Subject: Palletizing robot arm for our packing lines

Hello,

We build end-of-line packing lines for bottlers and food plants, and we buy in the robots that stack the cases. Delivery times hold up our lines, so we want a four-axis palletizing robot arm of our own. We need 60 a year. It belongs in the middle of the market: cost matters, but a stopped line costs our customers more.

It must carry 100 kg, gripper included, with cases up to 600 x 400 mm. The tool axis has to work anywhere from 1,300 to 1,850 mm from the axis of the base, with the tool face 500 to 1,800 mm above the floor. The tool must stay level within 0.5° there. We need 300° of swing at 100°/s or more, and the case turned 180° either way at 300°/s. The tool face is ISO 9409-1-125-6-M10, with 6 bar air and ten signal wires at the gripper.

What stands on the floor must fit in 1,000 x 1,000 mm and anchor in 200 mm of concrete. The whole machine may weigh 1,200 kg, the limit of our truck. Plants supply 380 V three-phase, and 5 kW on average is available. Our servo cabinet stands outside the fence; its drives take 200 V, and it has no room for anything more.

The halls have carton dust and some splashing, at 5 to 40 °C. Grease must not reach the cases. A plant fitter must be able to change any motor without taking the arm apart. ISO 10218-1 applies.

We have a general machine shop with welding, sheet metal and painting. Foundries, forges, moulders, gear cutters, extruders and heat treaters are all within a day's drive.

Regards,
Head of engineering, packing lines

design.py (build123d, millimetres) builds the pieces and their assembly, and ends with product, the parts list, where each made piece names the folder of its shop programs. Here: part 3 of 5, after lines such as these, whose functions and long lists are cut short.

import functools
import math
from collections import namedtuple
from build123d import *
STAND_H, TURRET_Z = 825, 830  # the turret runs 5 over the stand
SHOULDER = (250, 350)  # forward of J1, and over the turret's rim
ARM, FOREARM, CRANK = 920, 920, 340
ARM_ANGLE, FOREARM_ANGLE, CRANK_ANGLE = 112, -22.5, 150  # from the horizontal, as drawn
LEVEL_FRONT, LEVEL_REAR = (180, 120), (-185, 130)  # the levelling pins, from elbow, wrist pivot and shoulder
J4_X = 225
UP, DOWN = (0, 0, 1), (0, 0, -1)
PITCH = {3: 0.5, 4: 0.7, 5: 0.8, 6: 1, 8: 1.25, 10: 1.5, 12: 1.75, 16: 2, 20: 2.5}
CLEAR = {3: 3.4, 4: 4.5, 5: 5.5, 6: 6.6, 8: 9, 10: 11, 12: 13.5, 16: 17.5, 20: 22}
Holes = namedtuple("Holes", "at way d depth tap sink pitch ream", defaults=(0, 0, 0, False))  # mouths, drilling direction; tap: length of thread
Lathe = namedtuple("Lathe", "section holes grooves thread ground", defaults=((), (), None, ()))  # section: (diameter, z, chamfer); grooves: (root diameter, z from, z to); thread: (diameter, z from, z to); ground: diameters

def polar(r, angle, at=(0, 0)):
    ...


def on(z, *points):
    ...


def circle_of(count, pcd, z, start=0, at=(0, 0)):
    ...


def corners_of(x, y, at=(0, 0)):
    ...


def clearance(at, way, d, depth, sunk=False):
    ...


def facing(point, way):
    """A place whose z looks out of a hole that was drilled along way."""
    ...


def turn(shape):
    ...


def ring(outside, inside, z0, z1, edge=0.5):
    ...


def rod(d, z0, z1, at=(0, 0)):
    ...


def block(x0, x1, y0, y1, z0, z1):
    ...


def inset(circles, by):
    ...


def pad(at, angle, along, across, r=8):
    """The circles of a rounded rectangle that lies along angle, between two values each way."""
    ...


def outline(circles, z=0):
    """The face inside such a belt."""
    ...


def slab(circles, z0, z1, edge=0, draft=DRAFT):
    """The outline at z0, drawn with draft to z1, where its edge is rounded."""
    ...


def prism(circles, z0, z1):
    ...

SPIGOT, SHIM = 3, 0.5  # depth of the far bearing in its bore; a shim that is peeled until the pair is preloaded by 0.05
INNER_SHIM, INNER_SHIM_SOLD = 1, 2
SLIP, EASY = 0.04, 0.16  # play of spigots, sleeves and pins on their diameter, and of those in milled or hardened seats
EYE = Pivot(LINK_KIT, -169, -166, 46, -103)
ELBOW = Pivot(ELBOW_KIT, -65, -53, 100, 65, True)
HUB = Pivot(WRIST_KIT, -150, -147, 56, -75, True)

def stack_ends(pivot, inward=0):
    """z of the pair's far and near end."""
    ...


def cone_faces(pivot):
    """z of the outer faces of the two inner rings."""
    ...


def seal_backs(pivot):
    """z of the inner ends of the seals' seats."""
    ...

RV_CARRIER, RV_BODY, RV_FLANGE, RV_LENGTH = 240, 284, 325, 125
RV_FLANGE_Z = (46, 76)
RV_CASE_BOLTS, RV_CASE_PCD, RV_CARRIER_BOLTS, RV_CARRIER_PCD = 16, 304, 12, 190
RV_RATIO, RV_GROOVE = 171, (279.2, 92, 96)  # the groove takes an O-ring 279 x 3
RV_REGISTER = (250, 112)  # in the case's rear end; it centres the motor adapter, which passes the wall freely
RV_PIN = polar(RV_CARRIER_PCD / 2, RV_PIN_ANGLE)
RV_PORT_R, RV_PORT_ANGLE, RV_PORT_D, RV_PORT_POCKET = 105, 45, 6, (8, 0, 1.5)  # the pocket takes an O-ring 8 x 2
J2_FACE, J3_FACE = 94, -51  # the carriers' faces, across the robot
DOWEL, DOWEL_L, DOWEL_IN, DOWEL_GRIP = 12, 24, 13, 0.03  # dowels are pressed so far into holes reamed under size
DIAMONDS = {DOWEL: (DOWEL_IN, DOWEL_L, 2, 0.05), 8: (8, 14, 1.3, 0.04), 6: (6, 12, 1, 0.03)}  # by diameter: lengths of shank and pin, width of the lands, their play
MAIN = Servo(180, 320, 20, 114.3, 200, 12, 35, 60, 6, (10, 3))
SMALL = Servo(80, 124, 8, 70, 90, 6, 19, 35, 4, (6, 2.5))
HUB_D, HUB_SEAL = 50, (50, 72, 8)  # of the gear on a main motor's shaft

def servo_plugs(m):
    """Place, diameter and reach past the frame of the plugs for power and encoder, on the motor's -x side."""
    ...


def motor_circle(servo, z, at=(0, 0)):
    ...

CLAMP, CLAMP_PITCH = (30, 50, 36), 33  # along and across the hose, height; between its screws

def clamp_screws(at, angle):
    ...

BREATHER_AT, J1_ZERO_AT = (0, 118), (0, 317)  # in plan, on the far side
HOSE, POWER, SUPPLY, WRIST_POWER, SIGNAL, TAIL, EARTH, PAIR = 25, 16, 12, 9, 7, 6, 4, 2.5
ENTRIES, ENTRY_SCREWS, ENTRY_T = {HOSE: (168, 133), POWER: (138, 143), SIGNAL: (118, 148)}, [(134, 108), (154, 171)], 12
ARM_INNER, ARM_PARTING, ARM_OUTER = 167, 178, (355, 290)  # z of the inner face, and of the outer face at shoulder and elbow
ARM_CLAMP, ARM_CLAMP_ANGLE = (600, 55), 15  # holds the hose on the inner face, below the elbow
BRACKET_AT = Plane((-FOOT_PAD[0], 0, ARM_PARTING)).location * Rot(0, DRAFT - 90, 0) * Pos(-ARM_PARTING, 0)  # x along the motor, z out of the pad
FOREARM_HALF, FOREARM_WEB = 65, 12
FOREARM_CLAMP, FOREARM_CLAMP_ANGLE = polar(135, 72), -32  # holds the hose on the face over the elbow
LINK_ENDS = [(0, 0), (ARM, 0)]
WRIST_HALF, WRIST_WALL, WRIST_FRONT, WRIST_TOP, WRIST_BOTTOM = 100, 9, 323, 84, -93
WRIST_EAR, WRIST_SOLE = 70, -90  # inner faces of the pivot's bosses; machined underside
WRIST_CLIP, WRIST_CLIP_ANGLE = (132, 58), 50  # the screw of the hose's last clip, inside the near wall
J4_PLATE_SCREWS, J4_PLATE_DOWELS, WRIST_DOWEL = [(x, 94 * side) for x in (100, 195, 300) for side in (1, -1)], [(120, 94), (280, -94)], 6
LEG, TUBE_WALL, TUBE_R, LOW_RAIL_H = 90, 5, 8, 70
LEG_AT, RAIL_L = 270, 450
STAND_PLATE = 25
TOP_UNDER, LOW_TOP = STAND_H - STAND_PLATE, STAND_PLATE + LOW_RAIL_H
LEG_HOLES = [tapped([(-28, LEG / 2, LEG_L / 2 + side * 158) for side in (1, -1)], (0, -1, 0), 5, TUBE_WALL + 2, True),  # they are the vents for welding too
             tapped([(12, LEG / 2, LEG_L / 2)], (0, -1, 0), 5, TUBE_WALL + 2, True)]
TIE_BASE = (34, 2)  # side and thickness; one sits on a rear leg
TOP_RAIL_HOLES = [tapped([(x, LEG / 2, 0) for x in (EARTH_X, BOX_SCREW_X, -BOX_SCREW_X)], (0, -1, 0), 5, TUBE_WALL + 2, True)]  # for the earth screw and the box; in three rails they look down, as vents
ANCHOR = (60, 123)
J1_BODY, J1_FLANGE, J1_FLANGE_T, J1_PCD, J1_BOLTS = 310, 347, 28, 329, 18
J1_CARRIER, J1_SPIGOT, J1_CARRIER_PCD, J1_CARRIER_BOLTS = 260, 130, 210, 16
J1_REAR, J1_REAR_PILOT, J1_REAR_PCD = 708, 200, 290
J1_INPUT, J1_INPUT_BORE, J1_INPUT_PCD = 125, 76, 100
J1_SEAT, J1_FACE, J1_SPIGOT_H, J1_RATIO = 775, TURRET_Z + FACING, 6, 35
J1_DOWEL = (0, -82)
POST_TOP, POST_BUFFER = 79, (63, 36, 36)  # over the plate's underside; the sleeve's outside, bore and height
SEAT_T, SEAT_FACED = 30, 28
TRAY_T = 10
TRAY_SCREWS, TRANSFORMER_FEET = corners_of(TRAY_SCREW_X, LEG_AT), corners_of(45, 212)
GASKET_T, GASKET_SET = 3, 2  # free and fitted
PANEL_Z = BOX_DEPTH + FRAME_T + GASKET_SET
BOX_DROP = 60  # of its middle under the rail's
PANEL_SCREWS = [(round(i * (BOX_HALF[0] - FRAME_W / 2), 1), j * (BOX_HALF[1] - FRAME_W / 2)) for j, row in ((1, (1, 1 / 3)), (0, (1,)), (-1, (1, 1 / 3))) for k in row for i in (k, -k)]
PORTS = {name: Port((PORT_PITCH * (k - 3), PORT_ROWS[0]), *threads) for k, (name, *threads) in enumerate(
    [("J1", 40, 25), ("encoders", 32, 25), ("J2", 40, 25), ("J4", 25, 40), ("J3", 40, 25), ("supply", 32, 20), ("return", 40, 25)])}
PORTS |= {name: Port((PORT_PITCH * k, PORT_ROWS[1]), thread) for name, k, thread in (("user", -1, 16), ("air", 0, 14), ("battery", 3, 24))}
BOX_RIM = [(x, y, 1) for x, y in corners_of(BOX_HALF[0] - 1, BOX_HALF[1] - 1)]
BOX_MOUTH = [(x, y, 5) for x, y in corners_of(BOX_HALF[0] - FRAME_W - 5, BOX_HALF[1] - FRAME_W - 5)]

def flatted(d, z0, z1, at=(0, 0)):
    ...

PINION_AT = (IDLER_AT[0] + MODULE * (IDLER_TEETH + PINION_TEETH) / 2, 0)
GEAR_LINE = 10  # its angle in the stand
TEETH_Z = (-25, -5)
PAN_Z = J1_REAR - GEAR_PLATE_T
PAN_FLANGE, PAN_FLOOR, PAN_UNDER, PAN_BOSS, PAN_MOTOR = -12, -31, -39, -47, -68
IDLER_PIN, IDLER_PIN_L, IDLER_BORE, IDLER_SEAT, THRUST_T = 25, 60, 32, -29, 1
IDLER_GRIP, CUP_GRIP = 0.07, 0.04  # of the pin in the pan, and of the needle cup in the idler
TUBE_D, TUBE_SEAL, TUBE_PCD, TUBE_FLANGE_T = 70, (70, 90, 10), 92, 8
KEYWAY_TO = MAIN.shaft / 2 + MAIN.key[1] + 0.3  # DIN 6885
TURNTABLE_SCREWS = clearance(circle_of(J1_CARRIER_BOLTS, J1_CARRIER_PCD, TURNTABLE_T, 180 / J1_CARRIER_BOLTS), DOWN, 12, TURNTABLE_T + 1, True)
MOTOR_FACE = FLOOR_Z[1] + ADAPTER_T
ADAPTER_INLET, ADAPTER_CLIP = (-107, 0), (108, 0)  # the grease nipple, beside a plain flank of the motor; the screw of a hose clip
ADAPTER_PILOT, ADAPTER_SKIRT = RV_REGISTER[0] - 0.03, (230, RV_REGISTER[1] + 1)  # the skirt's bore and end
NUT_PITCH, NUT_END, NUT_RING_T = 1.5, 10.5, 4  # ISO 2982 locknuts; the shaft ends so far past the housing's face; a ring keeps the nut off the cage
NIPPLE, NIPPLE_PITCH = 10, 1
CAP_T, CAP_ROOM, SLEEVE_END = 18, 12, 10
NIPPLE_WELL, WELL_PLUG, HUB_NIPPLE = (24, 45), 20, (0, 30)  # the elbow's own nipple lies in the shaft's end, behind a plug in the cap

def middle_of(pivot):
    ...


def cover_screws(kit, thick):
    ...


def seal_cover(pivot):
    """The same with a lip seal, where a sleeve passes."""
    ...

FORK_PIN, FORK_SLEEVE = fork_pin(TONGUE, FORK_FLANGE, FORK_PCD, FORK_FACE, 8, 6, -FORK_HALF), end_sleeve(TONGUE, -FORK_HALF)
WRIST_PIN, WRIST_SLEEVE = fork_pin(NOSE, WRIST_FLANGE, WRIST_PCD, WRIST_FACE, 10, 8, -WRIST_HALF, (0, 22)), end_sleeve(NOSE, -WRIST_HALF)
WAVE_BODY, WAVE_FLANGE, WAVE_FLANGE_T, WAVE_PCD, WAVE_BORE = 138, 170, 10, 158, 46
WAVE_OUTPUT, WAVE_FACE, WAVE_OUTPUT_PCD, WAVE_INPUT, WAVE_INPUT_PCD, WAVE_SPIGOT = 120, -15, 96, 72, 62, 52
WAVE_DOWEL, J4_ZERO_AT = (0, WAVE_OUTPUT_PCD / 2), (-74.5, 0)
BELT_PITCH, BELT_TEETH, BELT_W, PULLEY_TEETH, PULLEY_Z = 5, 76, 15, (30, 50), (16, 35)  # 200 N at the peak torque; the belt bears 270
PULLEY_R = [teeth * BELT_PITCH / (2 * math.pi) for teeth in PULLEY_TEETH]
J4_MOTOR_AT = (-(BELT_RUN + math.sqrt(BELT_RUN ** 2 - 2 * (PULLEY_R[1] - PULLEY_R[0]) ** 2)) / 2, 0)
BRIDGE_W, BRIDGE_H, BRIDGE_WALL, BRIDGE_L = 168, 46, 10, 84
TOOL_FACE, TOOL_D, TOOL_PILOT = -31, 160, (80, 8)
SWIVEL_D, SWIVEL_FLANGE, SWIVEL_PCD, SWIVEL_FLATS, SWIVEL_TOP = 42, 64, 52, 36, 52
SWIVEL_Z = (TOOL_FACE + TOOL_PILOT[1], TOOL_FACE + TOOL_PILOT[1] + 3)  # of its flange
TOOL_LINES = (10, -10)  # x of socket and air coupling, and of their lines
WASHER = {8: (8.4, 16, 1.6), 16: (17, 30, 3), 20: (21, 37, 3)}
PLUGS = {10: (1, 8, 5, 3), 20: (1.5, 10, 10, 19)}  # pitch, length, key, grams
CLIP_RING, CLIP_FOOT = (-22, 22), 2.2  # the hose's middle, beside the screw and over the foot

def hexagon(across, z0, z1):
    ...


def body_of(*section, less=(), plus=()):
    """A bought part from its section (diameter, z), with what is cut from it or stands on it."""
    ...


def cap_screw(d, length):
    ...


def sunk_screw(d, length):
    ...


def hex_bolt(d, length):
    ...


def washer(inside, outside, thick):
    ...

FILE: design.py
def dowel(d, length):
    return body_of((0, 0), (d, 0, min(d / 10, 1.2)), (d, length, min(d / 10, 1.2)), (0, length))


def diamond_pin(d):
    """z = 0 at the end of its round shank; the head's lands look along y, and it is relieved along x."""
    (shank, length, land, play), edge = DIAMONDS[d], d / 10
    flanks = [(0.35 * d, 0), (land / 2, math.sqrt(d ** 2 - land ** 2) / 2), (land / 2, d), (d, d)]
    relief = Solid.extrude(Face(Wire.make_polygon(on(shank, *flanks, *((x, -y) for x, y in flanks[:0:-1])))), (0, 0, length))
    return body_of((0, 0), (d, 0, edge), (d, shank), (d - play, shank), (d - play, length, edge), (0, length), less=[relief, Rot(0, 0, 180) * relief])


def headless(d, length, key):
    return body_of((0, -length), (d, -length, 0.6), (d, 0, 0.4), (0, 0), less=[hexagon(key, -length / 2, 0)])


def grease_nipple():
    return body_of((3, -5.5), (NIPPLE, -5.5, 0.6), (NIPPLE, 0), (6, 0), (6, 3), (4.9, 4.4), (4.9, 5.8), (6.5, 6.8), (6.5, 7.9), (3.2, 10.5), (0, 10.5), (0, 0), (3, 0), plus=[hexagon(11, 0, 3) - rod(5, 0, 3)])


def locknut(d, outside, face, thick):
    """z = 0 on the face that bears."""
    return body_of((d, 0), (face, 0), (outside, 2), (outside, thick, 0.5), (d, thick), less=[Rot(0, 0, 90 * k) * block(outside / 2 - 2.5, outside, -3, 3, 0, thick) for k in range(4)])


def lip_seal(d, outside, width, dust):
    """z = 0 on its back, where a dust lip may stand."""
    back = [(0, 0.06), (0.04, 0)] if dust else [(0.22, 0)]
    case = [(d + a * (outside - d), b * width) for a, b in ((0.93, 0), (1, 0.1), (1, 0.9), (0.93, 1), (0.76, 1), (0.76, 0.28))]
    return body_of(*case, *((d + 2 * a * width, b * width) for a, b in ((0.3, 0.28), (0.25, 0.42), (0.4, 0.6), (0.36, 0.88), (0.23, 0.95), (0, 0.72), (0.2, 0.28), *back)))


def bearing_cones(b):
    """Where the cones of raceways and rollers meet on the axis, and how far the rollers' middle is from there."""
    pitch, lean = (b.bore + b.outside) / 4, math.radians(b.lean)
    return b.width - 0.53 * b.cone - pitch / math.tan(lean), pitch / math.sin(lean)


def bearing_cup(b):
    """z = 0 on its back."""
    race = lambda z: 0.08 + 2 * (z - bearing_cones(b)[0]) * math.tan(math.radians(b.angle))
    return body_of((race(0), 0), (b.outside, 0, 1), (b.outside, b.cup, 0.4), (race(b.cup), b.cup))

def bearing_cone(b):
    (apex, far), half, long = bearing_cones(b), math.radians(b.angle - b.lean), 0.6 * b.cone
    race = lambda z: 0.3 + 2 * (z - apex) * math.tan(math.radians(b.lean) - half)
    front, low, high, roller = b.width - b.cone, b.width - 0.9 * b.cone, b.width - 0.16 * b.cone, 2 * far * math.tan(half)
    one = Pos(0, 0, apex) * Rot(0, b.lean, 0) * Solid.make_cone((far - long / 2) * math.tan(half), (far + long / 2) * math.tan(half), long, Plane.XY.offset(far - long / 2))
    return body_of((b.bore, front, 0.6), (race(low) + 0.24 * roller, front), (race(low) + 0.24 * roller, low), (race(low), low), (race(high), high), (race(high) + 0.7 * roller, high),
                   (race(high) + 0.7 * roller, b.width), (b.bore, b.width, 1), plus=[[Rot(0, 0, 360 * k / b.rollers) * one for k in range(b.rollers)]])


def needle_cup():
    return body_of((26.5, 0), (IDLER_BORE + CUP_GRIP, 0, 0.6), (IDLER_BORE + CUP_GRIP, 20, 0.6), (26.5, 20), (26.5, 19), (30.04, 19), (30.04, 1), (26.5, 1))


def needle_cage():
    return body_of(*ring(28.5, 26.5, 1.1, 18.9, 0), plus=[[rod(2.5, 2.5, 17.5, polar(13.75, 360 * k / 26)) for k in range(26)]])


def buffer(b):
    """z = 0 on its seat."""
    return body_of((0, -b.reach), (b.stud, -b.reach, 0.6), (b.stud, 0), (b.d, 0), (b.d, 0.7 * b.height), (0.7 * b.d, b.height, 3), (0, b.height))


def post_buffer():
    return body_of(*ring(POST_BUFFER[0], 0.97 * POST_BUFFER[1], 0, POST_BUFFER[2], 2))


def breather():
    """z = 0 on the carrier."""
    return body_of((5, -8), (10, -8, 0.6), (10, 0), (13, 0), (13, 46), (16, 46), (16, 54, 2), (0, 54), (0, 50), (5, 50), plus=[hexagon(14, 38, 46) - rod(5, 38, 46)])


def entry_plate(*cables):
    """In the turret's frame; z = 0 on its back."""
    with BuildPart() as plate:
        extrude(outline([(*ENTRIES[HOSE], 26), (*ENTRY_SCREWS[1], 9), (*ENTRIES[SIGNAL], 19), (*ENTRY_SCREWS[0], 9)]), ENTRY_T, dir=UP)
        add([*(rod(d, 0, ENTRY_T, ENTRIES[d]) for d in cables), *(rod(CLEAR[6], 0, ENTRY_T, p) for p in ENTRY_SCREWS)], mode=Mode.SUBTRACT)
    return plate.part


def o_ring(inside, cord):
    return Solid.make_torus((inside + cord) / 2, cord / 2)


def hose_clip():
    """z = 0 under its foot, with the screw on the origin."""
    with BuildPart() as part:
        with BuildSketch(Plane.XZ):
            with Locations(CLIP_RING):
                Circle(HOSE / 2 + 2.8)
            Polygon((CLIP_RING[0] - 2, 0), (7.5, 0), (7.5, CLIP_FOOT), (CLIP_RING[0] + 2, CLIP_FOOT), (CLIP_RING[0] + 2, CLIP_RING[1]), (CLIP_RING[0] - 2, CLIP_RING[1]), align=None)
            with Locations(CLIP_RING):
                Circle(HOSE / 2, mode=Mode.SUBTRACT)
        extrude(amount=7.5, both=True)
        add(rod(6.4, 0, CLIP_FOOT), mode=Mode.SUBTRACT)
    return part.part


def tie_base():
    """z = 0 on its seat; a tie goes under the bridge at each side of the screw."""
    side, thick = TIE_BASE
    with BuildPart() as part:
        extrude(outline(pad((0, 0), 0, (-side / 2, side / 2), (-side / 2, side / 2), 3)), thick, dir=UP)
        add([block(x - 3, x + 3, -7, 7, thick, 4 * thick) - block(x - 3, x + 3, -5, 5, thick, 3 * thick) for x in (-11, 11)])
        add(rod(CLEAR[5], 0, thick), mode=Mode.SUBTRACT)
    return part.part


def hose_clamp():
    """z = 0 on its seat, x along the hose; its two halves are drawn as one."""
    along, across, high = CLAMP
    with BuildPart() as part:
        extrude(outline(pad((0, 0), 0, (-along / 2, along / 2), (-across / 2, across / 2))), high, dir=UP)
        add([Pos(0, 0, high / 2) * Rot(0, 90, 0) * rod(HOSE, -along, along), *(rod(CLEAR[6], 0, high, p) for p in clamp_screws((0, 0), 0))], mode=Mode.SUBTRACT)
    return part.part


# ---------------------------------------------------------------- servo motors
def servo_room(m):
    """Diameters and places of what a motor holds: stator, rotor, brake and encoder."""
    return [(m.side * d, m.length * z0, m.length * z1) for d, z0, z1 in ((0.86, 0.13, 0.6), (0.55, 0.17, 0.56), (0.7, 0.72, 0.85), (0.4, 0.9, 0.97))]


def servo_frame(m):
    half, k, (stator, _, brake, encoder), journal = m.side / 2, m.side / 180, servo_room(m), m.shaft + 5.1
    bell, cover, notch = 0.72 * m.length, 0.88 * m.length, m.pcd / math.sqrt(8) - 1.1 * m.screw
    with BuildPart() as frame:
        add(block(-half, half, -half, half, 0, m.flange) & rod(1.3 * m.side, 0, m.flange))
        with BuildSketch(Plane.XY.offset(m.flange)):
            Rectangle(m.side - 4 * k, m.side - 4 * k)
            with GridLocations(12 * k, 0, 9, 1):  # ribs
                Rectangle(6 * k, m.side)
            with GridLocations(0, 12 * k, 1, 9):
                Rectangle(m.side, 6 * k)
            with Locations(*corners_of(half, half)):
                RectangleRounded(2 * (half - notch), 2 * (half - notch), m.screw, mode=Mode.SUBTRACT)
        extrude(amount=bell - m.flange)
        with BuildSketch(Plane.XY.offset(bell)):
            Circle(half - 14 * k)
            with PolarLocations(half - 10 * k, 24, 7.5):
                Rectangle(13 * k, 6 * k)
        extrude(amount=cover - bell)
        add([slab([(x, y, 22 * k) for x, y in corners_of(30 * k, 30 * k)], cover, m.length, 5 * k), rod(m.pilot, -3, 0)])
        add(block(half - 6 * k, half + 20 * k, -38 * k, 38 * k, 0.46 * m.length, bell - 4 * k))
        add([Pos(0, 0, z) * Rot(0, -90, 0) * rod(d, 40 * k, half + reach) for z, d, reach in servo_plugs(m)])
        add([rod(*room) for room in (stator, brake, encoder)] + [rod(journal, -3, 0.89 * m.length), rod(m.shaft / 2 + 0.1, 0, encoder[1])], mode=Mode.SUBTRACT)
        add([rod(CLEAR[m.screw], 0, m.flange, p[:2]) for p in motor_circle(m, 0)], mode=Mode.SUBTRACT)
    return frame.part


def servo_stator(m):
    (d, z0, z1), (gap, iron0, iron1) = servo_room(m)[:2]
    return body_of((gap + 1, iron0), (gap + 6, iron0), (gap + 6, z0), (d - 8, z0), (d - 8, iron0), (d, iron0), (d, iron1), (d - 8, iron1), (d - 8, z1), (gap + 6, z1), (gap + 6, iron1), (gap + 1, iron1))


def servo_rotor(m):
    _, (d, z0, z1), brake, encoder = servo_room(m)
    journal, stub, (width, high), disc = m.shaft + 5, m.shaft / 2, m.key, (brake[1] + 2.1, brake[1] + 5.9)
    return body_of((0, -m.reach), (m.shaft, -m.reach, 1), (m.shaft, -m.collar), (journal, -m.collar), (journal, z0), (d, z0), (d, z1), (journal, z1), (journal, disc[0]), (brake[0] - 12, disc[0]), (brake[0] - 12, disc[1]),
                   (journal, disc[1]), (journal, 0.89 * m.length - 0.1), (stub, 0.89 * m.length - 0.1), (stub, encoder[2] - 3), (0, encoder[2] - 3),
                   plus=[block(m.shaft / 2 - 2, m.shaft / 2 + high, -width / 2, width / 2, 3 - m.reach, -m.collar - 3)], less=[rod(8, -m.reach, 22 - m.reach)])


def servo_brake(m):
    (d, z0, z1), bore_d = servo_room(m)[2], m.shaft + 7
    return body_of((bore_d, z0), (d, z0), (d, z1), (bore_d, z1), (bore_d, z0 + 6), (d - 10, z0 + 6), (d - 10, z0 + 2), (bore_d, z0 + 2))


def servo_encoder(m):
    d, z0, z1 = servo_room(m)[3]
    return body_of((m.shaft / 2 + 0.1, z0), (d, z0), (d, z1), (0, z1), (0, z1 - 2), (m.shaft / 2 + 0.1, z1 - 2))


def holes_in(holes):
    return [facing(p, holes.way) * rod(holes.d, -holes.depth, 0) for p in holes.at]


def threads_of(*rows):
    return [{"male": False, "d": h.d, "pitch": h.pitch or PITCH[h.d], "from": list(p), "to": list(Vector(p) + Vector(h.way) * (h.tap or h.depth))} for h in rows for p in h.at]


RV_CASE_HOLES = clearance(circle_of(RV_CASE_BOLTS, RV_CASE_PCD, RV_FLANGE_Z[0], 11.25), UP, 12, RV_FLANGE_Z[1] - RV_FLANGE_Z[0])
RV_BOLT_SEAT, RV_WASHER = 105, (16.9, 25, 2.3)
RV_GEAR, DRAW_SEAL = (48, 86, 104), (8.7, 14, 1)  # the input gear passes the adapter's seal; a bolt draws it against the collar of the motor's shaft
RV_CARRIER_HOLES = clearance(circle_of(RV_CARRIER_BOLTS, RV_CARRIER_PCD, RV_BOLT_SEAT), DOWN, 16, RV_BOLT_SEAT)


def rv_case():
    (z0, z1), inside, body = RV_FLANGE_Z, RV_CARRIER + 0.1, RV_BODY - EASY
    return body_of((inside, 8), (body, 8, 1), (body, z0), (RV_FLANGE, z0, 1), (RV_FLANGE, z1, 1), (body, z1), (body, RV_GROOVE[1]), RV_GROOVE[:2], RV_GROOVE[::2], (body, RV_GROOVE[2]),
                   (body, 120, 1), (RV_REGISTER[0], 120, 1), RV_REGISTER, (inside, RV_REGISTER[1]), (inside, 108), (268, 108), (268, 88), (inside, 84),
                   (inside, 40), (268, 36), (268, 16), (inside, 16), less=[holes_in(RV_CASE_HOLES)])


def rv_grease_way():
    """From the input's bore through the cycloid stage, round the output bearing and out at the port, which lies opposite"""
    stage, bearing, race = 66, 26, 131
    across = [Pos(r, 0, z) * Rot(0, 90, 0) * rod(RV_PORT_D, 0, reach) for r, z, reach in ((0, stage, -RV_PORT_R), (-RV_PORT_R, bearing, RV_PORT_R - race), (RV_PORT_R, bearing, race - RV_PORT_R))]
    along = [rod(RV_PORT_D + 2, bearing - 5, stage + 5, (-RV_PORT_R, 0)), rod(RV_PORT_D + 1, 0, bearing + 5, (RV_PORT_R, 0)), rod(RV_PORT_POCKET[0] + 4, *RV_PORT_POCKET[1:], (RV_PORT_R, 0))]
    return [Rot(0, 0, RV_PORT_ANGLE) * way for way in (*across, *along)] + [washer(2 * race - 4, RV_BODY, 8).moved(Pos(0, 0, bearing - 4))]


def rv_carrier():
    rear = ADAPTER_SKIRT[0] - 4
    return body_of((0, 0), (RV_CARRIER - EASY, 0, 1), (RV_CARRIER - EASY, 16.1), (267.9, 16.1), (267.9, 35.9), (RV_CARRIER, 39.9), (RV_CARRIER, 84.1), (267.9, 88.1), (267.9, 107.9), (RV_CARRIER, 107.9), (RV_CARRIER, 111),
                   (rear, 111), (rear, RV_LENGTH, 1), (HUB_D + 2, RV_LENGTH, 1), (HUB_D + 2, 60), (0, 60),
                   less=[holes_in(RV_CARRIER_HOLES), [rod(26, RV_BOLT_SEAT, RV_LENGTH, p[:2]) for p in RV_CARRIER_HOLES.at], rod(DOWEL - DOWEL_GRIP, 0, DOWEL_IN, RV_PIN), *rv_grease_way()])


def rv_input():
    top, floor, (gear, z0, z1) = MOTOR_FACE - MAIN.collar, MOTOR_FACE - MAIN.reach - 2, RV_GEAR
    return body_of((CLEAR[8], z0), (gear, z0, 1), (gear, z1), (HUB_D, z1 + 3), (HUB_D, top, 0.5), (MAIN.shaft, top, 0.5), (MAIN.shaft, floor), (CLEAR[8], floor), less=[block(0, KEYWAY_TO, -MAIN.key[0] / 2, MAIN.key[0] / 2, floor, top)])


J1_CASE_HOLES = clearance(circle_of(J1_BOLTS, J1_PCD, J1_SEAT + J1_FLANGE_T), DOWN, 12, J1_FLANGE_T)
J1_REAR_THREADS = Holes(circle_of(8, J1_REAR_PCD, J1_REAR, 22.5 + GEAR_LINE), UP, 8, 20)
J1_CARRIER_THREADS = [Holes(on(J1_FACE, *(p[:2] for p in TURNTABLE_SCREWS.at)), DOWN, 12, 26), Holes(circle_of(4, TUBE_PCD, J1_FACE + J1_SPIGOT_H, 45), DOWN, 5, 12),
                      Holes(on(J1_FACE, BREATHER_AT), DOWN, 10, 100, 12, 0, 1)]
J1_INPUT_THREADS = Holes(circle_of(8, J1_INPUT_PCD, PAN_Z + TEETH_Z[1], GEAR_LINE), UP, 8, 20)


def j1_case():
    flange, top, inside, pilot, spigot = J1_SEAT + J1_FLANGE_T, J1_FACE - 3, J1_CARRIER + 0.1, J1_REAR_PILOT - EASY, J1_BODY - EASY
    return body_of((J1_INPUT + 0.1, J1_REAR - 6), (pilot, J1_REAR - 6, 1), (pilot, J1_REAR), (spigot, J1_REAR, 1), (spigot, J1_SEAT), (J1_FLANGE, J1_SEAT, 1), (J1_FLANGE, flange, 1), (J1_BODY, flange), (J1_BODY, top, 1),
                   (inside, top), (inside, 820), (292, 820), (292, 795), (inside, 795), (inside, 732), (J1_INPUT + 0.1, 732), less=[holes_in(J1_CASE_HOLES), holes_in(J1_REAR_THREADS)])


def j1_carrier():
    top = J1_FACE + J1_SPIGOT_H
    return body_of((170, 735.1), (J1_CARRIER, 735.1), (J1_CARRIER, 795.1), (291.9, 795.1), (291.9, 819.9), (J1_CARRIER, 819.9), (J1_CARRIER, J1_FACE, 1), (J1_SPIGOT - SLIP, J1_FACE), (J1_SPIGOT - SLIP, top, 1), (TUBE_D, top, 0.5),
                   (TUBE_D, 815.1), (J1_INPUT + 0.1, 815.1), (J1_INPUT + 0.1, 785.1), (170, 785.1), less=[*map(holes_in, J1_CARRIER_THREADS), rod(DOWEL, J1_FACE - DOWEL_IN, J1_FACE, J1_DOWEL)])


def j1_input():
    end = PAN_Z + TEETH_Z[1]
    return body_of((J1_INPUT_BORE, end), (J1_INPUT - SLIP, end, 0.5), (J1_INPUT - SLIP, 735.1), (169, 735.1), (169, 785), (J1_INPUT, 785), (J1_INPUT, 815), (J1_INPUT_BORE, 815), less=[holes_in(J1_INPUT_THREADS)])


WAVE_CASE_HOLES = clearance(circle_of(12, WAVE_PCD, WAVE_FLANGE_T, 15), DOWN, 5, WAVE_FLANGE_T)
WAVE_OUTPUT_THREADS, WAVE_INPUT_THREADS = Holes(circle_of(12, WAVE_OUTPUT_PCD, WAVE_FACE, 15), UP, 6, 12), Holes(circle_of(4, WAVE_INPUT_PCD, PULLEY_Z[0]), DOWN, 4, 8)
PULLEY_SCREWS = clearance(circle_of(4, WAVE_INPUT_PCD, PULLEY_Z[1]), DOWN, 4, PULLEY_Z[1] - PULLEY_Z[0])
PULLEY_HUB, SET_SCREW_Z = (34, BRIDGE_H - SMALL.collar), 38.5
SWIVEL_SCREWS = clearance(circle_of(3, SWIVEL_PCD, SWIVEL_Z[0], 90), UP, 4, 4, True)


def wave_case():
    body, inside = WAVE_BODY - SLIP, WAVE_OUTPUT + 0.1
    return body_of((inside, -12), (body, -12, 0.5), (body, 0), (WAVE_FLANGE, 0, 0.5), (WAVE_FLANGE, WAVE_FLANGE_T, 0.5), (WAVE_BODY, WAVE_FLANGE_T), (WAVE_BODY, 14, 1), (WAVE_INPUT + 0.1, 14), (WAVE_INPUT + 0.1, 9.1),
                   (inside, 9.1), (inside, -3), (130, -3), (130, -9), (inside, -9), less=[holes_in(WAVE_CASE_HOLES)])


def wave_output():
    return body_of((WAVE_BORE, WAVE_FACE + 2), (60, WAVE_FACE + 2), (60, WAVE_FACE), (WAVE_OUTPUT, WAVE_FACE, 0.5), (WAVE_OUTPUT, -8.9), (129.9, -8.9), (129.9, -3.1), (WAVE_OUTPUT, -3.1), (WAVE_OUTPUT, 9), (110.1, 9), (110.1, -0.1),
                   (WAVE_BORE, -0.1), less=[holes_in(WAVE_OUTPUT_THREADS), rod(WRIST_DOWEL, WAVE_FACE, WAVE_FACE + 7, WAVE_DOWEL)])


def wave_generator():
    face = PULLEY_Z[0]
    return body_of((WAVE_BORE, 0), (110, 0), (110, 9), (WAVE_INPUT, 9), (WAVE_INPUT, face), (WAVE_SPIGOT, face), (WAVE_SPIGOT, face + 4, 0.5), (WAVE_BORE, face + 4), less=[holes_in(WAVE_INPUT_THREADS)])


def swivel_rotor():
    """Its socket and its air coupling end level with the tool's face."""
    (z0, z1), ports = SWIVEL_Z, list(zip(TOOL_LINES, (16, 12), (10, TAIL)))
    section = [(0, z0), (SWIVEL_FLANGE, z0, 0.3), (SWIVEL_FLANGE, z1, 0.3), (SWIVEL_D, z1), (SWIVEL_D, WAVE_FACE, 0.5), (20, WAVE_FACE), (20, 34), (26, 34), (26, 40), (0, 40)]
    with BuildPart() as rotor:
        turn(Lathe(section, [SWIVEL_SCREWS]))
        add([rod(d, TOOL_FACE, z0, (x, 0)) - rod(mouth, TOOL_FACE, z0, (x, 0)) for x, d, mouth in ports])
    return rotor.part


def swivel_stator():
    foot = WAVE_FACE + 0.5
    return body_of((20.1, foot), (SWIVEL_D, foot, 0.5), (SWIVEL_D, SWIVEL_TOP, 1), (0, SWIVEL_TOP), (0, 40.1), (26.1, 40.1), (26.1, 33.9), (20.1, 33.9),
                   less=[Rot(0, 0, angle) * block(-SWIVEL_D, SWIVEL_D, SWIVEL_FLATS / 2, SWIVEL_D, BRIDGE_H - 4, SWIVEL_TOP) for angle in (0, 180)])


def pulley(teeth, bore_d, hub=(), less=()):
    """HTD 5M, with flanges; its grooves lie within the drum."""
    (z0, z1), d = PULLEY_Z, teeth * BELT_PITCH / math.pi - 1.14
    grooves = [rod(3.1, z0 + 1.5, z1 - 1.5, polar(d / 2 - 0.6, 360 * k / teeth)) for k in range(teeth)]
    top = [(hub[0], z1), hub, (bore_d, hub[1], 0.5)] if hub else [(bore_d, z1, 0.5)]
    return body_of((bore_d, z0, 0.5), (d + 5, z0), (d + 5, z0 + 1.5), (d, z0 + 1.5), (d, z1 - 1.5), (d + 5, z1 - 1.5), (d + 5, z1), *top, less=[grooves, *less])


def motor_pulley():
    keyway = block(0, SMALL.shaft / 2 + SMALL.key[1] + 0.3, -SMALL.key[0] / 2, SMALL.key[0] / 2, 0, PULLEY_HUB[1])
    return pulley(PULLEY_TEETH[0], SMALL.shaft, PULLEY_HUB, [keyway, Pos(0, 0, SET_SCREW_Z) * Rot(-90, 0, 0) * rod(4, 0, 20)])


def belt():
    wheels, z = [(*J4_MOTOR_AT, PULLEY_R[0]), (0, 0, PULLEY_R[1])], (sum(PULLEY_Z) - BELT_W) / 2
    return Solid.extrude(Face(outline(inset(wheels, -1.2), z).outer_wire(), [outline(inset(wheels, 0.57), z).outer_wire()]), (0, 0, BELT_W))


# ---------------------------------------------------------------- transformer and the fittings of the connector box
TRANSFORMER_H, FOOT_T, TERMINAL_AT = 324, 5, (-104, 275)


def transformer():
    """Three limbs with their coils between clamp angles; z = 0 under its feet."""
    with BuildPart() as unit:
        add(block(-55, 55, -170, 170, FOOT_T, TRANSFORMER_H))
        for side in (1, -1):
            add([block(*sorted((side * 55, side * 61)), -190, 190, z0, z1) for z0, z1 in ((FOOT_T, 60), (TRANSFORMER_H - 58, TRANSFORMER_H + 5))])
            add([block(*sorted((side * 55, side * 100)), -190, 190, TRANSFORMER_H - 1, TRANSFORMER_H + 5), block(-85, 85, *sorted((side * 140, side * 230)), 0, FOOT_T)])
            add([Pos(side * 61, y, z) * Rot(0, side * 90, 0) * hexagon(17, 0, 9) for y in (-150, 0, 150) for z in (32, TRANSFORMER_H - 32)])
        add([Solid.extrude(outline([(x, y, 18) for x, y in corners_of(64, 43, (0, limb))], 64), (0, 0, 196)) for limb in (-129, 0, 129)])
        add([block(TERMINAL_AT[0] - 8, -61, -130, 130, TERMINAL_AT[1] - 8, TERMINAL_AT[1] + 12), *(rod(14, TERMINAL_AT[1] + 12, TERMINAL_AT[1] + 30, (TERMINAL_AT[0] + 8, y)) for y in range(-100, 101, 40))])
        for x, y in ((-82, -165), (82, 165)):
            add([rod(18, TRANSFORMER_H + 5, TRANSFORMER_H + 13, (x, y)), Solid.make_torus(17, 4.5, Plane((x, y, TRANSFORMER_H + 30), z_dir=(0, 1, 0)))])
        add([rod(CLEAR[8], 0, FOOT_T, p) for p in TRANSFORMER_FEET], mode=Mode.SUBTRACT)
    return unit.part


SOCKET_THREAD = 14
GLANDS = {16: (7, 20, 22, "4.5 to 10", 30), 20: (7, 24, 24, "7 to 13", 47), 25: (8, 29, 27, "10 to 17", 73), 40: (9, 45, 36, "19 to 28", 215)}  # length of thread, spanner, height, cables, grams
ENCODER_LANES = [polar(4.5, angle) for angle in (180, 60, -60)]
CELL_D, CELL_Z = 14.5, (-49, 1.5)


def panel_socket(d, coding=None):
    """z = 0 on the panel's outer face; coding: the angle of the key in its mouth."""
    mouth = 4 + 0.6 * d
    key = [Rot(0, 0, coding) * block(0.32 * d, 0.4 * d, -1, 1, 8, mouth)] if coding is not None else []
    return body_of((0, 0), (1.3 * d, 0), (1.3 * d, 4), (0.95 * d, 4), (0.95 * d, mouth), (0.75 * d, mouth), (0.75 * d, 8), (0, 8), plus=[flatted(d, -SOCKET_THREAD, 0), *key])


def nut(d, across, thick):
    return hexagon(across, 0, thick) - rod(d, 0, thick)


def gland(d, cable_d, lanes):
    """z = 0 on the wall's outer face."""
    reach, across, height = GLANDS[d][:3]
    return body_of((0, -reach), (d, -reach, 0.6), (d, 0), (0.9 * across, 0), (0.9 * across, height, 3), (0, height),
                   plus=[hexagon(across, 0, 0.24 * height), hexagon(across, 0.36 * height, 0.75 * height)], less=[[rod(cable_d, -reach, height, p) for p in lanes]])


def gasket():
    with BuildPart() as strip:
        extrude(outline(BOX_RIM), GASKET_T, dir=UP)
        add([prism(BOX_MOUTH, 0, GASKET_T), *(rod(CLEAR[5], 0, GASKET_T, p) for p in PANEL_SCREWS)], mode=Mode.SUBTRACT)
    return strip.part


def earth_lug():
    return washer(5.3, 10, 1).fuse(block(4, 9, -2.5, 2.5, 0, 1), block(8, 18, -3, 3, 0, 6))


def battery_holder():
    """z = 0 on the panel's outer face; its sprung contacts aren't drawn"""
    d = PORTS["battery"].socket
    return body_of((0, CELL_Z[0] - 3), (19, CELL_Z[0] - 3), (19, 0), (1.3 * d, 0), (1.3 * d, 4), (0, 4), plus=[flatted(d, -SOCKET_THREAD, 0)], less=[rod(CELL_D + 0.5, CELL_Z[0], 4), rod(18, -3, 4)])


def battery_cap():
    return body_of((CELL_D + 0.5, -2), (18, -2, 0.5), (18, 4), (24, 4), (24, 12, 1), (0, 12), (0, CELL_Z[1]), (CELL_D + 0.5, CELL_Z[1]), less=[block(-12, 12, -1, 1, 9, 12)])


def cell():
    return body_of((0, CELL_Z[0]), (CELL_D, CELL_Z[0], 0.5), (CELL_D, CELL_Z[1] - 1.2, 0.5), (5, CELL_Z[1] - 1.2), (5, CELL_Z[1]), (0, CELL_Z[1]))


# ================================================================ assembly: each function fits its pieces and gives their steps
ORANGE, BLACK = "#f2641c paint", "black paint"
IRON, CAST_ALUMINIUM, MILD, ALLOY, ALUMINIUM, GEAR_STEEL = "ductile iron", "aluminium A356", "mild steel S235", "alloy steel 42CrMo4", "aluminium 6061-T6", "case-hardening steel 16MnCr5"
MADE = {name: (material, finish) for material, finish, names in [
    (MILD, BLACK, ["Leg", "Top rail", "Low rail", "Foot plate", "Top plate", "Seat plate", "Tray", "Gear plate", "Box frame", "Cable bracket"]),
    ("structural steel S355", BLACK, ["Turntable", "Stop dog"]),
    (MILD, ORANGE, ["Wrist plate"]),
    ("steel DC01", BLACK, ["Connector box", "Box end", "Connector panel"]),
    ("steel DC01", "zinc steel", ["Swivel stay"]),
    ("FR4", "green", ["Battery board"]),
    (IRON, ORANGE, ["Turret", "Lower arm", "Crank", "Rear link", "Triangle", "Level rod", "Upper link", "Wrist box"]),
    (CAST_ALUMINIUM, ORANGE, ["Forearm"]),
    (CAST_ALUMINIUM, BLACK, ["Gear pan"]),
    (GEAR_STEEL, "steel", ["Centre gear", "Idler", "Pinion"]),
    (ALLOY, ORANGE, ["Elbow shaft", "Link pin", "Anchor pin", "Fork pin", "Wrist pin"]),
    (ALLOY, "blackened steel", ["Elbow sleeve", "Fork sleeve", "Wrist sleeve"]),
    ("structural steel S355", "blackened steel", ["Stop post"]),
    ("steel C45", "steel", ["End washer", "Link spacer", "Hub spacer", "Wrist spacer", "Elbow spacer", "Hub ring", "Elbow ring", "Nut ring"]),
    ("steel C45", "zinc steel", ["Tool flange", "Cable tube"]),
    ("steel C45", ORANGE, ["J3 housing", "Elbow liner"]),
    (ALUMINIUM, ORANGE, ["Motor adapter", "Link cap", "Hub cap", "Link cover", "Wrist cover", "Elbow cover"]),
    (ALUMINIUM, "aluminium", ["Motor bridge"])] for name in names}
NEAR, FAR, FORWARD, BACK = (0, -1, 0), (0, 1, 0), (1, 0, 0), (-1, 0, 0)
FLIP = Rot(180, 0, 0)
ANCHOR_L = 55  # the studs are set 150 deep in resin; only what stands over the floor is drawn
PIECES, SHAPES, PLACES, BODIES, JOINS = {}, {}, {}, {"stand": []}, []


def swung(at, angle=0):
    return Pos(at[0], 0, at[1]) * Rot(90, 0, 0) * Rot(0, 0, angle)


def moved(at, by):
    return at[0] + by[0], at[1] + by[1]


SHOULDER_XZ = moved(SHOULDER, (0, TURRET_Z))
ELBOW_XZ, CRANK_XZ, ANCHOR_XZ = polar(ARM, ARM_ANGLE, SHOULDER_XZ), polar(CRANK, CRANK_ANGLE, SHOULDER_XZ), moved(SHOULDER_XZ, LEVEL_REAR)
WRIST_XZ, TAIL_XZ = polar(FOREARM, FOREARM_ANGLE, ELBOW_XZ), polar(ARM, ARM_ANGLE, CRANK_XZ)
ROD_TOP_XZ, UPPER_REAR_XZ, UPPER_FRONT_XZ = moved(ELBOW_XZ, LEVEL_REAR), moved(ELBOW_XZ, LEVEL_FRONT), moved(WRIST_XZ, LEVEL_FRONT)
AT_TURRET, AT_ARM, AT_CRANK, AT_FOREARM, AT_WRIST = swung((0, TURRET_Z)), swung(SHOULDER_XZ, ARM_ANGLE), swung(SHOULDER_XZ, CRANK_ANGLE), swung(ELBOW_XZ, FOREARM_ANGLE), swung(WRIST_XZ)
AT_J2, AT_J3 = AT_ARM * Pos(0, 0, J2_FACE), swung(SHOULDER_XZ) * Pos(0, 0, J3_FACE) * FLIP
AT_PAN, AT_J4 = Pos(0, 0, PAN_Z) * Rot(0, 0, GEAR_LINE), Pos(WRIST_XZ[0] + J4_X, 0, WRIST_XZ[1] + WRIST_SOLE)
AT_BOX = Plane((0, LEG_AT + LEG / 2, TOP_UNDER - LEG / 2 - BOX_DROP), x_dir=BACK, z_dir=FAR).location
AT_J1_MOTOR = AT_PAN * Pos(*PINION_AT, PAN_MOTOR) * FLIP * Rot(0, 0, 90)
AT_J2_MOTOR, AT_J3_MOTOR = AT_J2 * Pos(0, 0, MOTOR_FACE), AT_J3 * Pos(0, 0, MOTOR_FACE) * Rot(0, 0, -90)
AT_J4_MOTOR = AT_J4 * Pos(*J4_MOTOR_AT, BRIDGE_H) * Rot(0, 0, -90)
AT_WRIST_CLIP = AT_WRIST * Pos(*WRIST_CLIP, WRIST_HALF - WRIST_WALL) * Rot(0, 0, WRIST_CLIP_ANGLE) * FLIP
AT_J2_ADAPTER = AT_J2 * Rot(0, 0, -90)
AT_ARM_CLIP, AT_BRACKET = AT_J2_ADAPTER * Pos(*ADAPTER_CLIP, MOTOR_FACE) * Rot(0, 0, 180), AT_ARM * BRACKET_AT
AT_ARM_CLAMP, AT_FOREARM_CLAMP = AT_ARM * Pos(*ARM_CLAMP, ARM_INNER) * Rot(0, 0, ARM_CLAMP_ANGLE) * FLIP, AT_FOREARM * Pos(*FOREARM_CLAMP, FOREARM_HALF) * Rot(0, 0, FOREARM_CLAMP_ANGLE)
AT_PANEL = AT_BOX * Pos(0, 0, PANEL_Z)
AT_TRANSFORMER = Pos(0, 0, LOW_TOP + TRAY_T)


def fit(name, body, *places):
    """Sets copies of a piece on a body, and gives their names."""
    if name in MADE:
        folder = name.lower().replace(" ", "_")
        PIECES[name], SHAPES[name] = {"folder": folder, "material": MADE[name][0], "finish": MADE[name][1]}, globals()["make_" + folder]
    copies = [f"{name}-{len(PLACES.setdefault(name, [])) + k + 1}" for k in range(len(places))]
    PLACES[name] += places
    BODIES.setdefault(body, []).extend(copies)
    return copies


def buy(name, article, build, **facts):
    PIECES[name], SHAPES[name] = {"bought": article, **facts}, build
    return name


@functools.cache
def shape(name):
    return SHAPES[name]()


def heading(place, way):
    return [round(v, 6) for v in (place * Pos(*way)).position - place.position]


def put(copies, way, travel):
    return [{"put": copies, "from": list(way), "travel": travel}]


def put_along(copies, *path):
    return [{"put": copies, "path": [list(move) for move in path]}]


def group(name, steps):
    return [{"group": name, "steps": steps}]


def join(kind, copies, *others):
    JOINS.extend([copy, other, kind] for copy in copies for other in others)
    return copies


def thread(d, pitch, z0, z1, male=True):
    return [{"male": male, "d": d, "pitch": pitch, "from": [0, 0, z0], "to": [0, 0, z1]}]


def screws(body, place, holes, d, length, travel=0, look=""):
    """A screw in each of these holes, countersunk if they are, set in medium threadlocker, which seals those that stand in grease; look: painted or bright."""
    kind, standard, build = ("Countersunk screw", "ISO10642", sunk_screw) if holes.sink else ("Cap screw", "ISO4762", cap_screw)
    name = buy(f"{kind} M{d}x{length} {look}".strip(), f"{standard} M{d}x{length}", lambda: build(d, length), finish={"painted": ORANGE, "bright": "zinc steel", "": "blackened steel"}[look])
    return put(fit(name, body, *(place * facing(p, holes.way) for p in holes.at)), heading(place, -Vector(holes.way)), travel or length + 2)


def heads(z, points, way=DOWN):
    return Holes(on(z, *points), way, 0, 0)


def bolts(body, places, d, length, finish="zinc steel"):
    """Hexagon bolts on washers, brought in from the nearer side."""
    under = buy(f"Washer M{d}", f"ISO7089 M{d}", lambda: washer(*WASHER[d]), finish=finish)
    name = buy(f"Bolt M{d}x{length}", f"ISO4017 M{d}x{length}", lambda: hex_bolt(d, length), finish=finish)
    return [step for piece, rise in ((under, 0), (name, WASHER[d][2])) for side in (1, -1)
            for step in put_along(fit(piece, body, *(p * Pos(0, 0, rise) for p in places if p.position.Y * side > 0)), (0, 0, length + 2), (0, 250 * side, 0))]


def dowels(body, into, d, length, *places):
    name = buy(f"Dowel {d}x{length}", f"hardened dowel pin {d} m6 x {length}, steel, ISO 8734", lambda: dowel(d, length), material="bearing steel 100Cr6", finish="ground steel", grams=round(0.0061 * d * d * length))
    return put(join("press", fit(name, body, *places), *into), heading(places[0], UP), length)


def diamond(body, into, d, place, at, mate=(0, 0)):
    """Pressed into the face at z = 0 of the place, and relieved toward its mate: the spigot or dowel that centres the piece."""
    shank, length = DIAMONDS[d][:2]
    name = buy(f"Diamond pin {d}", f"hardened diamond locating pin, head {d} e8 x {length - shank}, round shank {d} m6 x {shank}", lambda: diamond_pin(d), material="bearing steel 100Cr6", finish="ground steel",
               grams=round(0.005 * d * d * length))
    toward = math.degrees(math.atan2(mate[1] - at[1], mate[0] - at[0]))
    return put(join("press", fit(name, body, place * Pos(*at, -shank) * Rot(0, 0, toward)), *into), heading(place, UP), length)


def seal(body, into, size, place, way, travel=30):
    (d, outside, width), rubber = size, "FKM" if size in (TUBE_SEAL, HUB_SEAL) else "NBR"  # on the motors' hubs the lips run at up to 10 m/s
    name = buy(f"Seal {d}x{outside}", f"rotary shaft seal {d} x {outside} x {width}, type {'A' if rubber == 'FKM' else 'AS'}, {rubber.lower()}", lambda: lip_seal(*size, rubber == "NBR"), material=f"rubber {rubber}", finish="black rubber", grams=round((outside ** 2 - d ** 2) * width / 580))
    return put(join("press", fit(name, body, place), *into), way, travel)

def plug(body, place, d=10):
    pitch, length, key, grams = PLUGS[d]
    name = buy("Grease plug" if d == 10 else f"Plug M{d}", f"taper screw plug DIN906 M{d}x{pitch}, steel, hexagon socket {key}", lambda: headless(d, length, key), material="steel C45", finish="zinc steel", grams=grams, threads=thread(d, pitch, -length, 0))
    return put(fit(name, body, place), heading(place, UP), length + 2)


def nipple(body, place, travel=8):
    name = buy("Grease nipple", "straight cone-head lubricating nipple M10x1", grease_nipple, material="zinc steel", finish="zinc steel", grams=7, threads=thread(NIPPLE, NIPPLE_PITCH, -5.5, 0))
    return put(fit(name, body, place), heading(place, UP), travel)


def buffers(b, body, place, seats):
    name = buy(f"Buffer {b.d}x{b.height}", f"polyurethane stop buffer {b.d} x {b.height}, 90 Shore A, on a steel base with stud M{b.stud}", lambda: buffer(b), material="TPU", finish="#e6dcc0 plastic", grams=b.grams,
               threads=thread(b.stud, PITCH[b.stud], -b.reach, 0))
    return [step for at in (place * seat.location for seat in seats) for step in put(fit(name, body, at), heading(at, UP), b.reach + 2)]


def o_ring_on(body, place, groove, way, travel, cord=3):
    inside = int(groove[0])
    return put(fit(buy(f"O-ring {inside}", f"ORING {inside}x{cord}", lambda: o_ring(inside, cord)), body, place * Pos(0, 0, sum(groove[1:]) / 2)), heading(place, way), travel)


def clip(body, place, length):
    name = buy("Hose clip", f"lined steel conduit clip for {HOSE} mm on a foot, one M6 hole", hose_clip, material="zinc steel", finish="black rubber", grams=22)
    return put(fit(name, body, place), heading(place, UP), 70) + screws(body, place, heads(CLIP_FOOT, [(0, 0)]), 6, length)


def clamp(body, place):
    name = buy("Hose clamp", f"two-piece block clamp DIN 3015-1 for {HOSE} mm conduit, polyamide, two M6 holes", hose_clamp, material="PA6", finish="black plastic", grams=30)
    return put(fit(name, body, place), heading(place, UP), 20) + screws(body, place, heads(CLAMP[2], clamp_screws((0, 0), 0)), 6, 50)


def cable_gland(name, body, place, d, cable_d, lanes=((0, 0),)):
    reach, _, _, cables, grams = GLANDS[d]
    article = f"brass cable gland M{d} x 1.5, " + (f"with insert for {len(lanes)} cables of {cable_d} mm" if lanes[1:] else f"cable {cables} mm") + ", IP68"
    buy(name, article, lambda: gland(d, cable_d, lanes), material="brass C360", finish="nickel", grams=grams, threads=thread(d, 1.5, -reach, 0))
    return put(fit(name, body, place), heading(place, UP), 12)


def unit(article, *parts):
    """The parts (name, body, place, build, material, finish, grams, threads) of one bought unit."""
    return [copy for name, body, place, build, material, finish, grams, *holes in parts
            for copy in fit(buy(name, article, build, material=material, finish=finish, grams=grams, **({"threads": holes[0]} if holes else {})), body, place)]


def servo(m, body, rotor, place, length, on_shaft, turned_by=0, path=()):
    """on_shaft: the steps of what is fitted to it before it goes in."""
    name, article, grams = {MAIN: ("Motor", "AC servo motor 200 V 4.5 kW, 21.5 N m, 3000 rpm, 180 frame, with 24 V spring brake, absolute encoder and thermistor", (6000, 7500, 5000, 2300, 200)),
                            SMALL: ("Wrist motor", "AC servo motor 200 V 750 W, 2.4 N m, 5000 rpm, 80 frame, with 24 V spring brake, absolute encoder and thermistor", (800, 1050, 700, 200, 30))}[m]
    parts = unit(article, (f"{name} frame", body, place, lambda: servo_frame(m), "aluminium A380", BLACK, grams[0]), (f"{name} stator", body, place, lambda: servo_stator(m), "electrical steel M400-50A", "copper", grams[1]),
                 (f"{name} rotor", rotor, place * Rot(0, 0, turned_by), lambda: servo_rotor(m), "steel C45", "steel", grams[2], thread(8, 1.25, -m.reach, 22 - m.reach, False)),
                 (f"{name} brake", body, place, lambda: servo_brake(m), MILD, "zinc steel", grams[3]), (f"{name} encoder", body, place, lambda: servo_encoder(m), "PBT-GF30", "green plastic", grams[4]))
    way_in = put_along(["@" + rotor], *path) if path else put(["@" + rotor], heading(place, UP), 2 * m.reach)
    return group(rotor, put(parts, heading(place, UP), 10) + on_shaft) + way_in + screws(body, place, Holes(motor_circle(m, m.flange), DOWN, 0, 0), m.screw, length, 400 if path else 0)


# ---------------------------------------------------------------- pivots
def near_seal(pivot, place, body, housing):
    return seal(body, housing, pivot.kit.seal, place * Pos(0, 0, seal_backs(pivot)[1] + pivot.kit.seal[2]) * FLIP, FAR, pivot.stack + 30)


def shim(body, place, inside, outside, thick=SHIM, sold=SHIM):
    size = f"{inside:.0f}x{outside:.0f}"
    article = f"laminated steel shim ring {size}, {sold} thick as sold, peels by 0.05" + f", peeled to {thick}" * (thick < sold)
    name = buy(f"Shim {size}", article, lambda: washer(inside, outside, thick), material="steel DC01", finish="bright steel", grams=round(0.08 * outside * thick))
    return fit(name, body, place)


def bearing_pair(pivot, place, outer, housing, inner, shaft, name):
    """outer, inner: the bodies of housing and shaft; name: that of its spacers."""
    # The cups are pressed in on the bench. A mandrel keeps cones and spacer in line until the shaft pushes it out; the push is on the far cone.
    b, (far_end, near_end), middle = pivot.kit.bearing, stack_ends(pivot), place * Pos(0, 0, middle_of(pivot))
    article = f"taper roller bearing {b.name}, {b.bore} x {b.outside} x {b.width}"
    backs = (Pos(0, 0, near_end - b.width), Pos(0, 0, far_end + b.width) * FLIP) if pivot.back_to_back else (Pos(0, 0, near_end) * FLIP, Pos(0, 0, far_end))
    near, far = (unit(article, (f"Cup {b.name}", outer, place * at, lambda: bearing_cup(b), "bearing steel 100Cr6", "ground steel", b.grams[0]),
                      (f"Cone {b.name}", inner, place * at, lambda: bearing_cone(b), "bearing steel 100Cr6", "ground steel", b.grams[1])) for at in backs)
    join("press", [near[0], far[0]], *housing)
    join("press", [near[1], far[1]], shaft)
    spacer = fit(name + " spacer", inner, middle)
    if pivot.back_to_back:
        copies = near, fit(name + " ring", outer, middle), spacer, shim(inner, place * Pos(0, 0, far_end + b.cone), b.bore + EASY, b.abutment, INNER_SHIM, INNER_SHIM_SOLD), far
    else:
        copies = near, spacer, far, shim(outer, place * Pos(0, 0, far_end - SHIM), b.outside - 7, b.outside - EASY)
    return [step for part in copies for step in put(part, FAR, pivot.stack + 20)]


def sealed_side(pivot, place, body, name, length):
    at, kit = place * Pos(0, 0, pivot.face), pivot.kit
    cover = fit(name, body, at)
    return (group(cover[0] + " sealed", put(cover, FAR, 10) + seal(body, cover, kit.seal, place * Pos(0, 0, seal_backs(pivot)[0] - kit.seal[2]), NEAR)) + put(["@" + cover[0] + " sealed"], FAR, 130 if pivot is ELBOW else 20)
            + screws(body, at, seal_cover(pivot).holes[0], kit.screw, length, look="painted"))


def capped_side(pivot, place, body, shaft_body):
    at, kit, d, seat = place * Pos(0, 0, pivot.face), pivot.kit, pivot.kit.bearing.bore, place * Pos(0, 0, cone_faces(pivot)[0]) * FLIP
    outside, face, thick, grams = {40: (58, 50, 9, 85), 50: (70, 61, 11, 150)}[d]
    lock = buy(f"Locknut M{d}", f"self-locking shaft nut KM{d // 5}, M{d}x1.5", lambda: locknut(d, outside, face, thick), material="steel C45", finish="zinc steel", grams=grams, threads=thread(d, NUT_PITCH, 0, thick, False))
    outer_face = lambda p: at * Pos(*p, -CAP_T) * FLIP
    if pivot is HUB:
        steps = put(fit(lock, shaft_body, seat), FAR, 20) + nipple(shaft_body, at * Pos(0, 0, NIPPLE_WELL[1] - NUT_END) * FLIP, NIPPLE_WELL[1] + 10) + put(fit("Hub cap", body, at), FAR, 25)
        steps += nipple(body, outer_face(HUB_NIPPLE)) + plug(body, outer_face((0, 0)), WELL_PLUG)
    else:
        steps = put(fit("Nut ring", shaft_body, seat), FAR, 20) + put(fit(lock, shaft_body, seat * Pos(0, 0, NUT_RING_T)), FAR, 20) + put(fit("Link cap", body, at), FAR, 20) + nipple(body, outer_face((0, 0)))
    return steps + screws(body, at, cover_screws(kit, CAP_T), kit.screw, 30, look="painted")


def through_pin(place, body, name, pin, screw, length):
    """Through a fork; the sleeve goes in first, and backs the far bearing while the pin is pressed."""
    sleeve = FORK_SLEEVE if pin is FORK_PIN else WRIST_SLEEVE
    top, far = pin.section[-1][1], sleeve.section[0][1]
    return (put(fit(name + " sleeve", body, place), FAR, 55) + put(fit(name + " pin", body, place), NEAR, top - far - 15) + screws(body, place, pin.holes[0], screw, length, look="painted")
            + screws(body, place, sleeve.holes[0], 12, 35) + nipple(body, place * Pos(0, 0, top)))


def eye_link(name, body, place, pins):
    """A link with an eye at each end, on the pins of two bodies."""
    link, eyes = fit(name, body, place), [place * Pos(*end) for end in LINK_ENDS]
    steps = put(link, FAR, 10) + [s for eye, pin in zip(eyes, pins) for s in near_seal(EYE, eye, body, link) + bearing_pair(EYE, eye, body, link, *pin, "Link")]
    return group(body, steps) + put(["@" + body], FAR, 80) + [s for eye, pin in zip(eyes, pins) for s in capped_side(EYE, eye, body, pin[0])]


# ---------------------------------------------------------------- from the floor to the tool
def build_stand():
    corners, sides = corners_of(LEG_AT, LEG_AT), [Rot(0, 0, 90 * k) * Pos(0, LEG_AT) for k in range(4)]
    lies = [Pos(0, 0, 0), Pos(0, 0, STAND_PLATE) * Rot(0, 180, 0), Rot(0, 0, 180), Pos(0, 0, STAND_PLATE) * FLIP]
    feet = fit("Foot plate", "stand", *(Pos(*p) * lie for p, lie in zip(corners, lies)))
    stands = [Pos(*p, z) * lie for p, (z, lie) in zip(corners, [*[(STAND_PLATE, Rot(0, 0, 180))] * 2, (TOP_UNDER, Rot(0, 0, -90) * Rot(0, 180, 0)), (STAND_PLATE, Rot(0, 0, 90))])]
    legs = fit("Leg", "stand", *stands)
    low = fit("Low rail", "stand", *(side * Pos(0, 0, LOW_TOP - LOW_RAIL_H / 2) for side in sides))
    rail_places = [side * Pos(0, 0, TOP_UNDER - LEG / 2) * (Rot(0, 0, 180) * Rot(-90, 0, 0) if k else Rot(0, 0, 0)) for k, side in enumerate(sides)]
    high = fit("Top rail", "stand", *rail_places)
    top, seat = fit("Top plate", "stand", Pos(0, 0, TOP_UNDER)), fit("Seat plate", "stand", Pos(0, 0, J1_SEAT - SEAT_FACED))
    for k, leg in enumerate(legs):
        join("weld", [feet[k], low[k], low[k - 1], high[k], high[k - 1], *top], leg)
    join("weld", high, *top, *seat)
    anchors = [Pos(x, y, STAND_PLATE) for x, y in corners_of(*moved(ANCHOR, (LEG_AT, LEG_AT)))]
    rails = [step for four, travel in ((low, 800), (high, 100)) for pair in (four[::2], four[1::2]) for step in put(pair, UP, travel)]
    studs = fit(buy("Anchor stud", f"ROD M20x{ANCHOR_L}", lambda: rod(20, -ANCHOR_L, 0)), "stand", *(p * Pos(0, 0, ANCHOR_L - STAND_PLATE) for p in anchors))
    washers = fit(buy("Washer M20", "ISO7089 M20", lambda: washer(*WASHER[20])), "stand", *anchors)
    nuts = fit(buy("Anchor nut", "ISO4032 M20", lambda: nut(20, 30, 18), finish="blackened steel"), "stand", *(p * Pos(0, 0, WASHER[20][2]) for p in anchors))
    pegs = [step for leg, count in zip(stands, (0, 1, 2, 2)) if count for step in screws("stand", leg, LEG_HOLES[0]._replace(at=LEG_HOLES[0].at[:count]), 5, 8, look="bright")]
    pegs += screws("stand", rail_places[2], TOP_RAIL_HOLES[0]._replace(at=TOP_RAIL_HOLES[0].at[:1]), 5, 8, look="bright")
    base, base_at = buy("Tie base", "screw-on cable tie base, zinc steel, one M5 hole", tie_base, material="zinc steel", finish="zinc steel", grams=20), stands[1] * facing(LEG_HOLES[1].at[0], LEG_HOLES[1].way)
    pegs += put(fit(base, "stand", base_at), heading(base_at, UP), 20) + screws("stand", base_at, heads(TIE_BASE[1], [(0, 0)]), 5, 8, look="bright")
    return put(feet, UP, 30) + put(legs, UP, 30) + rails + put(seat, UP, 60) + put(top, UP, 30) + put(studs, UP, 60) + put(washers, UP, 35) + put(nuts, UP, 35) + pegs
